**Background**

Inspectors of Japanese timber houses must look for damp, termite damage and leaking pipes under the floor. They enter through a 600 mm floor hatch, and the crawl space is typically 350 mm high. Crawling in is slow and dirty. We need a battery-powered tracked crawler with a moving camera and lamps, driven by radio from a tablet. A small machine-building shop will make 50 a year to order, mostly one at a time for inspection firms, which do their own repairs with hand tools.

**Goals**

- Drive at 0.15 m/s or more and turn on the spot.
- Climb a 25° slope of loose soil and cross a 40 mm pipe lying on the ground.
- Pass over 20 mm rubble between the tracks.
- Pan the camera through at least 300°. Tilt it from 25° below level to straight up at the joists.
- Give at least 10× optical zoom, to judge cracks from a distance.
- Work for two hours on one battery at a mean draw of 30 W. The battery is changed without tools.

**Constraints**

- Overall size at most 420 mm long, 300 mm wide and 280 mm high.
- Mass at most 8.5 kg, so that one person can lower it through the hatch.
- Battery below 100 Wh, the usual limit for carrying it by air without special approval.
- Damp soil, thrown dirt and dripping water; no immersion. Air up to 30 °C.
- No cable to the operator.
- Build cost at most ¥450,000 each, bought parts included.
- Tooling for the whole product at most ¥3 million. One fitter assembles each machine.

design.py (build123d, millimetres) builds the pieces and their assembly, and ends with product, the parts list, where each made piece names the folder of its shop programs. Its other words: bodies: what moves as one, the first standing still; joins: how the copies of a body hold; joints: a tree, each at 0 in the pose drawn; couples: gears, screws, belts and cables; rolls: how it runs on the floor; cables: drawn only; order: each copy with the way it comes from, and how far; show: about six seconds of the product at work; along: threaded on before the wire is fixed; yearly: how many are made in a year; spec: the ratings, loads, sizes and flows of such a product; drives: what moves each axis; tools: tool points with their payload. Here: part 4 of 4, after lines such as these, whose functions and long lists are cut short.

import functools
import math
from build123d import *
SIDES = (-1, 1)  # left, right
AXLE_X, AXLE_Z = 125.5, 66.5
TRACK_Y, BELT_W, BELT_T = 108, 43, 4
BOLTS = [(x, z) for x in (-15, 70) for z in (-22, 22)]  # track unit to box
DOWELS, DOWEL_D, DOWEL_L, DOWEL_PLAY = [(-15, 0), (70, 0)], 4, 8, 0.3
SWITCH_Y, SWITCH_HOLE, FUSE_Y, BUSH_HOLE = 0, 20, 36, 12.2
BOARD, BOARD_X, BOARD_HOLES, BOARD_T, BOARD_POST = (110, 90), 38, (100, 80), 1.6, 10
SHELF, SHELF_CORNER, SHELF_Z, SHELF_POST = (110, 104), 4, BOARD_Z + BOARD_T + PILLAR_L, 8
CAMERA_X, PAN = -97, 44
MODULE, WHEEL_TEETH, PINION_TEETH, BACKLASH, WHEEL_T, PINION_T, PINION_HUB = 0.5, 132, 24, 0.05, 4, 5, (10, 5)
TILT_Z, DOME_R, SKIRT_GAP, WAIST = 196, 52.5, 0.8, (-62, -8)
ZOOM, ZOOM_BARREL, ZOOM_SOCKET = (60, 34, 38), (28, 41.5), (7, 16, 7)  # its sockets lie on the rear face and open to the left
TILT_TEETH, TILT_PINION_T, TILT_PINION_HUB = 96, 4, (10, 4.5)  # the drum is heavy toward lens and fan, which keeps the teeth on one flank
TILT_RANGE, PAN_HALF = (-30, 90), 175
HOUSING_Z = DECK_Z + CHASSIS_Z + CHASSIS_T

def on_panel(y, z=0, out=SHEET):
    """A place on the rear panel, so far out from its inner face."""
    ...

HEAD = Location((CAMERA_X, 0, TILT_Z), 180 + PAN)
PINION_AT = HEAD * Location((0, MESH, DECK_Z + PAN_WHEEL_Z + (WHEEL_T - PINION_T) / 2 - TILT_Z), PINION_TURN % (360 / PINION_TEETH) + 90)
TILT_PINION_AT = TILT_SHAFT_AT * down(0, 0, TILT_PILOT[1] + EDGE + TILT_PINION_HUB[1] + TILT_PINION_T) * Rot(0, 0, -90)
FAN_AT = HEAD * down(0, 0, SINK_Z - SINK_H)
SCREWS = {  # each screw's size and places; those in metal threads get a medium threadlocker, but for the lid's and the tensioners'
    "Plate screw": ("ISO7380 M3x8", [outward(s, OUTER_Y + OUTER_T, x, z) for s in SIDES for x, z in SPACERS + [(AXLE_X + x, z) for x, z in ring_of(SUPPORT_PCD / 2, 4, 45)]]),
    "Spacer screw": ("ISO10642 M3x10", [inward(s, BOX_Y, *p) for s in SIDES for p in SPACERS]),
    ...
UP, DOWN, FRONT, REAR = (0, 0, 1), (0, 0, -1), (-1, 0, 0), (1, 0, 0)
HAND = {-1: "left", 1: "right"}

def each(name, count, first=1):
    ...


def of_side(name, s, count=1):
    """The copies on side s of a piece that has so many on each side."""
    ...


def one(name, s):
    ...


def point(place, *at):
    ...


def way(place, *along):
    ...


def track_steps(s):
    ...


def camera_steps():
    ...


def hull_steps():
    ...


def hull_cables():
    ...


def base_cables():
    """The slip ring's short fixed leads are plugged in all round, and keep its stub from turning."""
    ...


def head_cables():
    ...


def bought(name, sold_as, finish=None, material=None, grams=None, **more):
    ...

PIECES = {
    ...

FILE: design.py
    **bought("Cable bung", "slit rubber cable grommet with flange, for a 14 mm bore and a 4.5 mm cable", "black rubber", "rubber", 1.5),
    **bought("Stop ring", "aluminium spacer ring 4.2 x 6 x 2", "aluminium", "aluminium", 0.08),
    **bought("Trunnion liner", "plain nylon sleeve bush 6 x 7 x 8", "grey plastic", "pa6", 0.1), **bought("Bearing spacer", "steel inner ring spacer 15.1 x 17.5 x 3.5", "steel", "steel", 1.7),
    **bought("Circlip", "shaft circlip DIN 471 15 x 1, groove 14.3 x 1.1", "blackened spring steel", "spring steel", 0.7),
    **bought("Inner ring 6808", "ball bearing 6808-2RS, 40 x 52 x 7", "ground steel", "bearing steel", 14), **bought("Outer ring 6808", "ball bearing 6808-2RS, 40 x 52 x 7", "ground steel", "bearing steel", 19),
    **{f"{ring} ring {size}": {"bought": f"BEARING {size}"} for size in (6800, 6802, 6805) for ring in ("Inner", "Outer")},
    **bought("Clinch nut", "CLINCH M3"), **bought("Track nut", "CLINCH M5"), **bought("Board post", f"STANDOFF M3x{BOARD_POST}"), **bought("Shelf post", f"STANDOFF M3x{SHELF_POST}"),
    **bought("Insert", "INSERT M3x4"), **bought("Jack nut", "ISO4032 M4"), **bought("Clamp washer", "ISO7089 M4"), **bought("Deck washer", "ISO7089 M3", "stainless steel"),
    **{name: {"bought": size, "finish": "stainless steel"} for name, (size, _) in SCREWS.items()},
}


def all_screws(*names):
    return [copy for name in names for copy in each(name, len(SCREWS[name][1]))]


def joined(copies, to, how="press"):
    return [[copy, to, how] for copy in ([copies] if isinstance(copies, str) else copies)]


def track_joins(s):
    drive, idler = one("Drive wheel", s), one("Idler wheel", s)
    return (joined([one("Outer ring 6808", s), one("Outer ring 6805", s)] + of_side("Drive bush", s, 3), drive) + joined(of_side("Drive pin", s, 3), one("Driver", s))
            + joined(of_side("Outer ring 6802", s, 2), idler) + joined(one("Circlip", s), one("Idler axle", s), "snap")
            + joined(of_side("Track nut", s, len(BOLTS)) + of_side("Dowel", s, len(DOWELS)), one("Inner plate", s)) + joined(one("Belt", s), one("Band", s), "overmould")
            + joined(one("Port seal", s), one("Box side", s), "glue"))


def hull_welds():
    """TIG welds, continuous and tight, ground smooth outside."""
    return [join for s in SIDES for join in joined(["Box-1", "Rim-1"], one("Box side", s), "weld") + joined(["Bay-1", "Bay rim-1", "Box-1"], one("Bay side", s), "weld")] + [
        *joined(["Rim-1", "Bay-1", "Bay rim-1"], "Box-1", "weld"), *joined("Bay rim-1", "Bay-1", "weld")]


def hinge(name, base, at, axis, **more):
    return {"name": name, "type": "hinge", "on": base, "moves": name, "at": list(at), "axis": list(axis), **more}


product = {
    "name": "Tracked under-floor inspection crawler",
    "yearly": 50,
    "pieces": PIECES,
    "bodies": {
        "hull": ["Box-1"],
        **{f"{HAND[s]} track": [one(name, s) for name in ("Drive wheel", "Track motor shaft", "Key", "Driver", "Driver screw", "Outer ring 6808", "Outer ring 6805")]
           + of_side("Drive pin", s, 3) + of_side("Drive bush", s, 3) for s in SIDES},
        **{f"{HAND[s]} idler": [one("Idler wheel", s)] + of_side("Outer ring 6802", s, 2) for s in SIDES},
        "head": ["Platform-1", "Pan spindle-1", "Slip ring-1", "Bearing spacer-1", "Circlip-3", "Stop pin-2", "Pan motor-1", "Tilt motor-1", "Front shell-1", "Rear shell-1", "Window-1", *each("Inner ring 6802", 2, 5), *each("Insert", 4, 5),
                 "Tilt arm-1", "Motor arm-1", *each("Arm dowel", 4), *each("Outer ring 6800", 2), *each("Home sensor", 2), *each("Side cover", 2),
                 *all_screws("Spindle screw", "Shell screw", "Arm screw", "Pan motor screw", "Tilt motor screw", "Sensor screw", "Slip ring screw")],
        "pan rotor": ["Pan pinion-1", "Pan motor shaft-1", "Pinion screw-1"],
        "drum": ["Yoke-1", "Zoom block-1", "Zoom lens-1", "Left drum-1", "Right drum-1", "Drive trunnion-1", "Hollow trunnion-1", "Trunnion liner-1", "Tilt stop pin-1", "Fan-1", *each("Inner ring 6800", 2),
                 *all_screws("Trunnion screw", "Zoom screw", "Drum screw", "Fan screw")],
        "tilt rotor": ["Tilt pinion-1", "Tilt motor shaft-1", "Tilt set screw-1"],
        "fan rotor": ["Fan rotor-1"],
        "rocker": ["Rocker-1"],
    },
    "joins": [
        *hull_welds(), *joined(each("Clinch nut", 4), "Bay rim-1"), *joined(each("Clinch nut", 2, 5), "Bay-1"), *joined(each("Clinch nut", 4, 7) + each("Board post", 4), "Box-1"),
        *joined(each("Shelf post", 8), "Shelf-1"), *joined(each("Board post", 3, 5), "Chassis-1"),
        *joined("Grommet-1", "Box-1", "snap"), *joined("Main switch-1", "Rear panel-1", "snap"), *joined("Hatch gasket-1", "Hatch-1", "glue"), *joined("Collar seal-1", "Deck-1", "glue"),
        *joined(each("Stop ring", 10), "Lid gasket-1"), *joined(each("Stop ring", 4, 11), "Panel gasket-1"), *joined(each("Stop ring", 2, 15), "Hatch gasket-1"), *joined(each("Stop ring", 4, 17), "Deck gasket-1"),
        *joined("Battery plug-1", "Battery-1"),  # its sprung contacts hold it
        *track_joins(-1), *track_joins(1),
        *joined(each("Insert", 4), "Battery cradle-1"), *joined(each("Insert", 2, 5), "Front shell-1"), *joined(each("Insert", 2, 7), "Rear shell-1"), *joined(each("Insert", 4, 9), "Camera base-1"),
        # The window is glued all round; the shells' joint gets a bead of neutral silicone, which is cut to open the head
        *joined(["Window-1", "Rear shell-1"], "Front shell-1", "glue"), *joined(each("Side cover", 2), "Front shell-1", "snap"), *joined(each("Side cover", 2), "Rear shell-1", "snap"),
        *joined("Stop pin-1", "Pan wheel-1"), *joined("Stop pin-2", "Platform-1"), *joined("Cable bung-1", "Camera base-1"),
        *joined(each("Outer ring 6802", 2, 5), "Pan housing-1"), *joined("Circlip-3", "Pan spindle-1", "snap"),
        *joined("Zoom lens-1", "Zoom block-1"), *joined("Trunnion liner-1", "Hollow trunnion-1"), *joined(["Hollow trunnion-1", "Tilt stop pin-1"], "Yoke-1"),
        *joined(["Outer ring 6800-1", *each("Arm dowel", 2, 3)], "Tilt arm-1"), *joined(["Outer ring 6800-2", *each("Arm dowel", 2)], "Motor arm-1"),
    ],
    "joints": [
        *[hinge(f"{HAND[s]} {name}", "hull", (x, s * TRACK_Y, AXLE_Z), (0, -1, 0)) for s in SIDES for name, x in (("track", AXLE_X), ("idler", -AXLE_X))],
        {**hinge("head", "hull", (CAMERA_X, 0, HOUSING_Z), UP, range=[-PAN_HALF - PAN, PAN_HALF - PAN]), "name": "pan"},
        hinge("pan rotor", "head", point(PINION_AT, 0, 0, 0), UP),
        {**hinge("drum", "head", (CAMERA_X, 0, TILT_Z), way(HEAD, 0, -1, 0), range=list(TILT_RANGE)), "name": "tilt"},
        hinge("tilt rotor", "head", point(TILT_PINION_AT, 0, 0, 0), way(HEAD, 0, -1, 0)),
        hinge("fan rotor", "drum", point(FAN_AT, 0, 0, 0), UP),
        hinge("rocker", "hull", point(on_panel(SWITCH_Y), 0, 0, 0), way(on_panel(SWITCH_Y), -1, 0, 0), range=[0, 20], holds_by=["Rocker-1", "Main switch-1"]),
    ],
    "couples": [
        *[{"follows": f"{HAND[s]} idler", "drive": f"{HAND[s]} track", "between": [one("Idler wheel", s), one("Drive wheel", s)], "belt": one("Belt", s)} for s in SIDES],
        {"follows": "pan rotor", "drive": "pan", "ratio": WHEEL_TEETH / PINION_TEETH, "between": ["Pan pinion-1", "Pan wheel-1"]},
        {"follows": "tilt rotor", "drive": "tilt", "ratio": -TILT_TEETH / PINION_TEETH, "between": ["Tilt pinion-1", "Drive trunnion-1"]},
    ],
    # The wheels don't touch the floor: they roll on their belts, whose lugs do
    "rolls": {"along": list(FRONT), "wheels": [[f"{HAND[s]} track", one("Drive wheel", s)] for s in SIDES]},
    "drives": [
        *[{"joint": f"{HAND[s]} track", "by": [one("Track motor", s), one("Track motor shaft", s)], "rated": 2.1, "peak": 4, "speed": 252} for s in SIDES],
        {"joint": "pan", "by": ["Pan motor-1", "Pan motor shaft-1"], "rated": 0.08, "peak": 0.15, "speed": 100},  # 0.42 A gives 0.020 N m at the motor in microsteps, 0.028 on both phases
        {"joint": "tilt", "by": ["Tilt motor-1", "Tilt motor shaft-1"], "rated": 0.05, "peak": 0.09, "speed": 90},  # 0.185 A gives 0.018 and 0.026
    ],
    "tools": [{"on": "Zoom block-1", "at": point(HEAD, ZOOM_BARREL[1], 0, 0), "payload_kg": 0}],
    # Battery rail: pack, 14.4 V 10 A; plus through its plug, the 6.3 A fuse and the main switch, which stops everything, to the main board's supply socket. The pack is drawn out to be charged.
    #   Track motors, 1.6 A rated and 2.9 A peak: one DRV8871 each, by the black motor leads. Their encoders: controller inputs, by the grey leads.
    #   Lamps, 0.1 A each: a 0.5 A resettable fuse and one MOSFET dimmer, by the white twin lead and the two links. Converter, 1.3 A: a 2.5 A resettable fuse, by its black lead.
    # 5 V rails: a regulator on each board, 0.1 A, for controller, encoders and home sensors.
    # 12 V rail: converter, 2 A. Access point, 0.25 A, with a grey serial lead to the main board. Camera, 1.2 A: supply, serial line and Ethernet share its cable and eight-way plug.
    #   The slip ring's 18 ways take all that reaches the head: four for each motor, four for the two sensors, two for the zoom block's supply, four for its Ethernet.
    #   Pan motor, 0.42 A and 1.7 W, and tilt motor, 0.185 A and 0.6 W: one DRV8848 each on the camera board, in microsteps. Home sensors: controller inputs. All by grey leads.
    #   An axis that stands is held at half its current, also while the robot drives.
    #   Zoom block, 0.35 A: by the black lead through coil and trunnion; its video goes to the access point by the blue leads.
    #   Fan, 0.05 A: by a red and a black lead from the block's supply plug, so it runs whenever the block does. There are no brakes.
    #   The head makes 5.2 W, and 6.9 W while both axes move. The fan carries it to dome, arms and platform; spindle, chassis and columns lead on to the deck.
    "cables": hull_cables() + base_cables() + head_cables(),
    "order": track_steps(-1) + track_steps(1) + camera_steps() + hull_steps(),
    "show": [
        {"light": True, "move": {"pan": -PAN}, "seconds": 0.7},
        {"move": {"roll": 280}, "seconds": 1.6},
        {"move": {"pan": 60, "tilt": 75}, "seconds": 1.2},
        {"move": {"pan": -140, "tilt": -25}, "seconds": 2.1},
        {"move": {"pan": 0, "tilt": 0, "roll": 0}, "seconds": 1.6},
    ],
    "spec": {"size": [371, 265, 246], "grams": 7000, "volts": 14.4, "watts": 30, "run_hours": 2, "loads": [{"joint": f"{HAND[s]} track", "newton_metres": 4} for s in SIDES]},
}
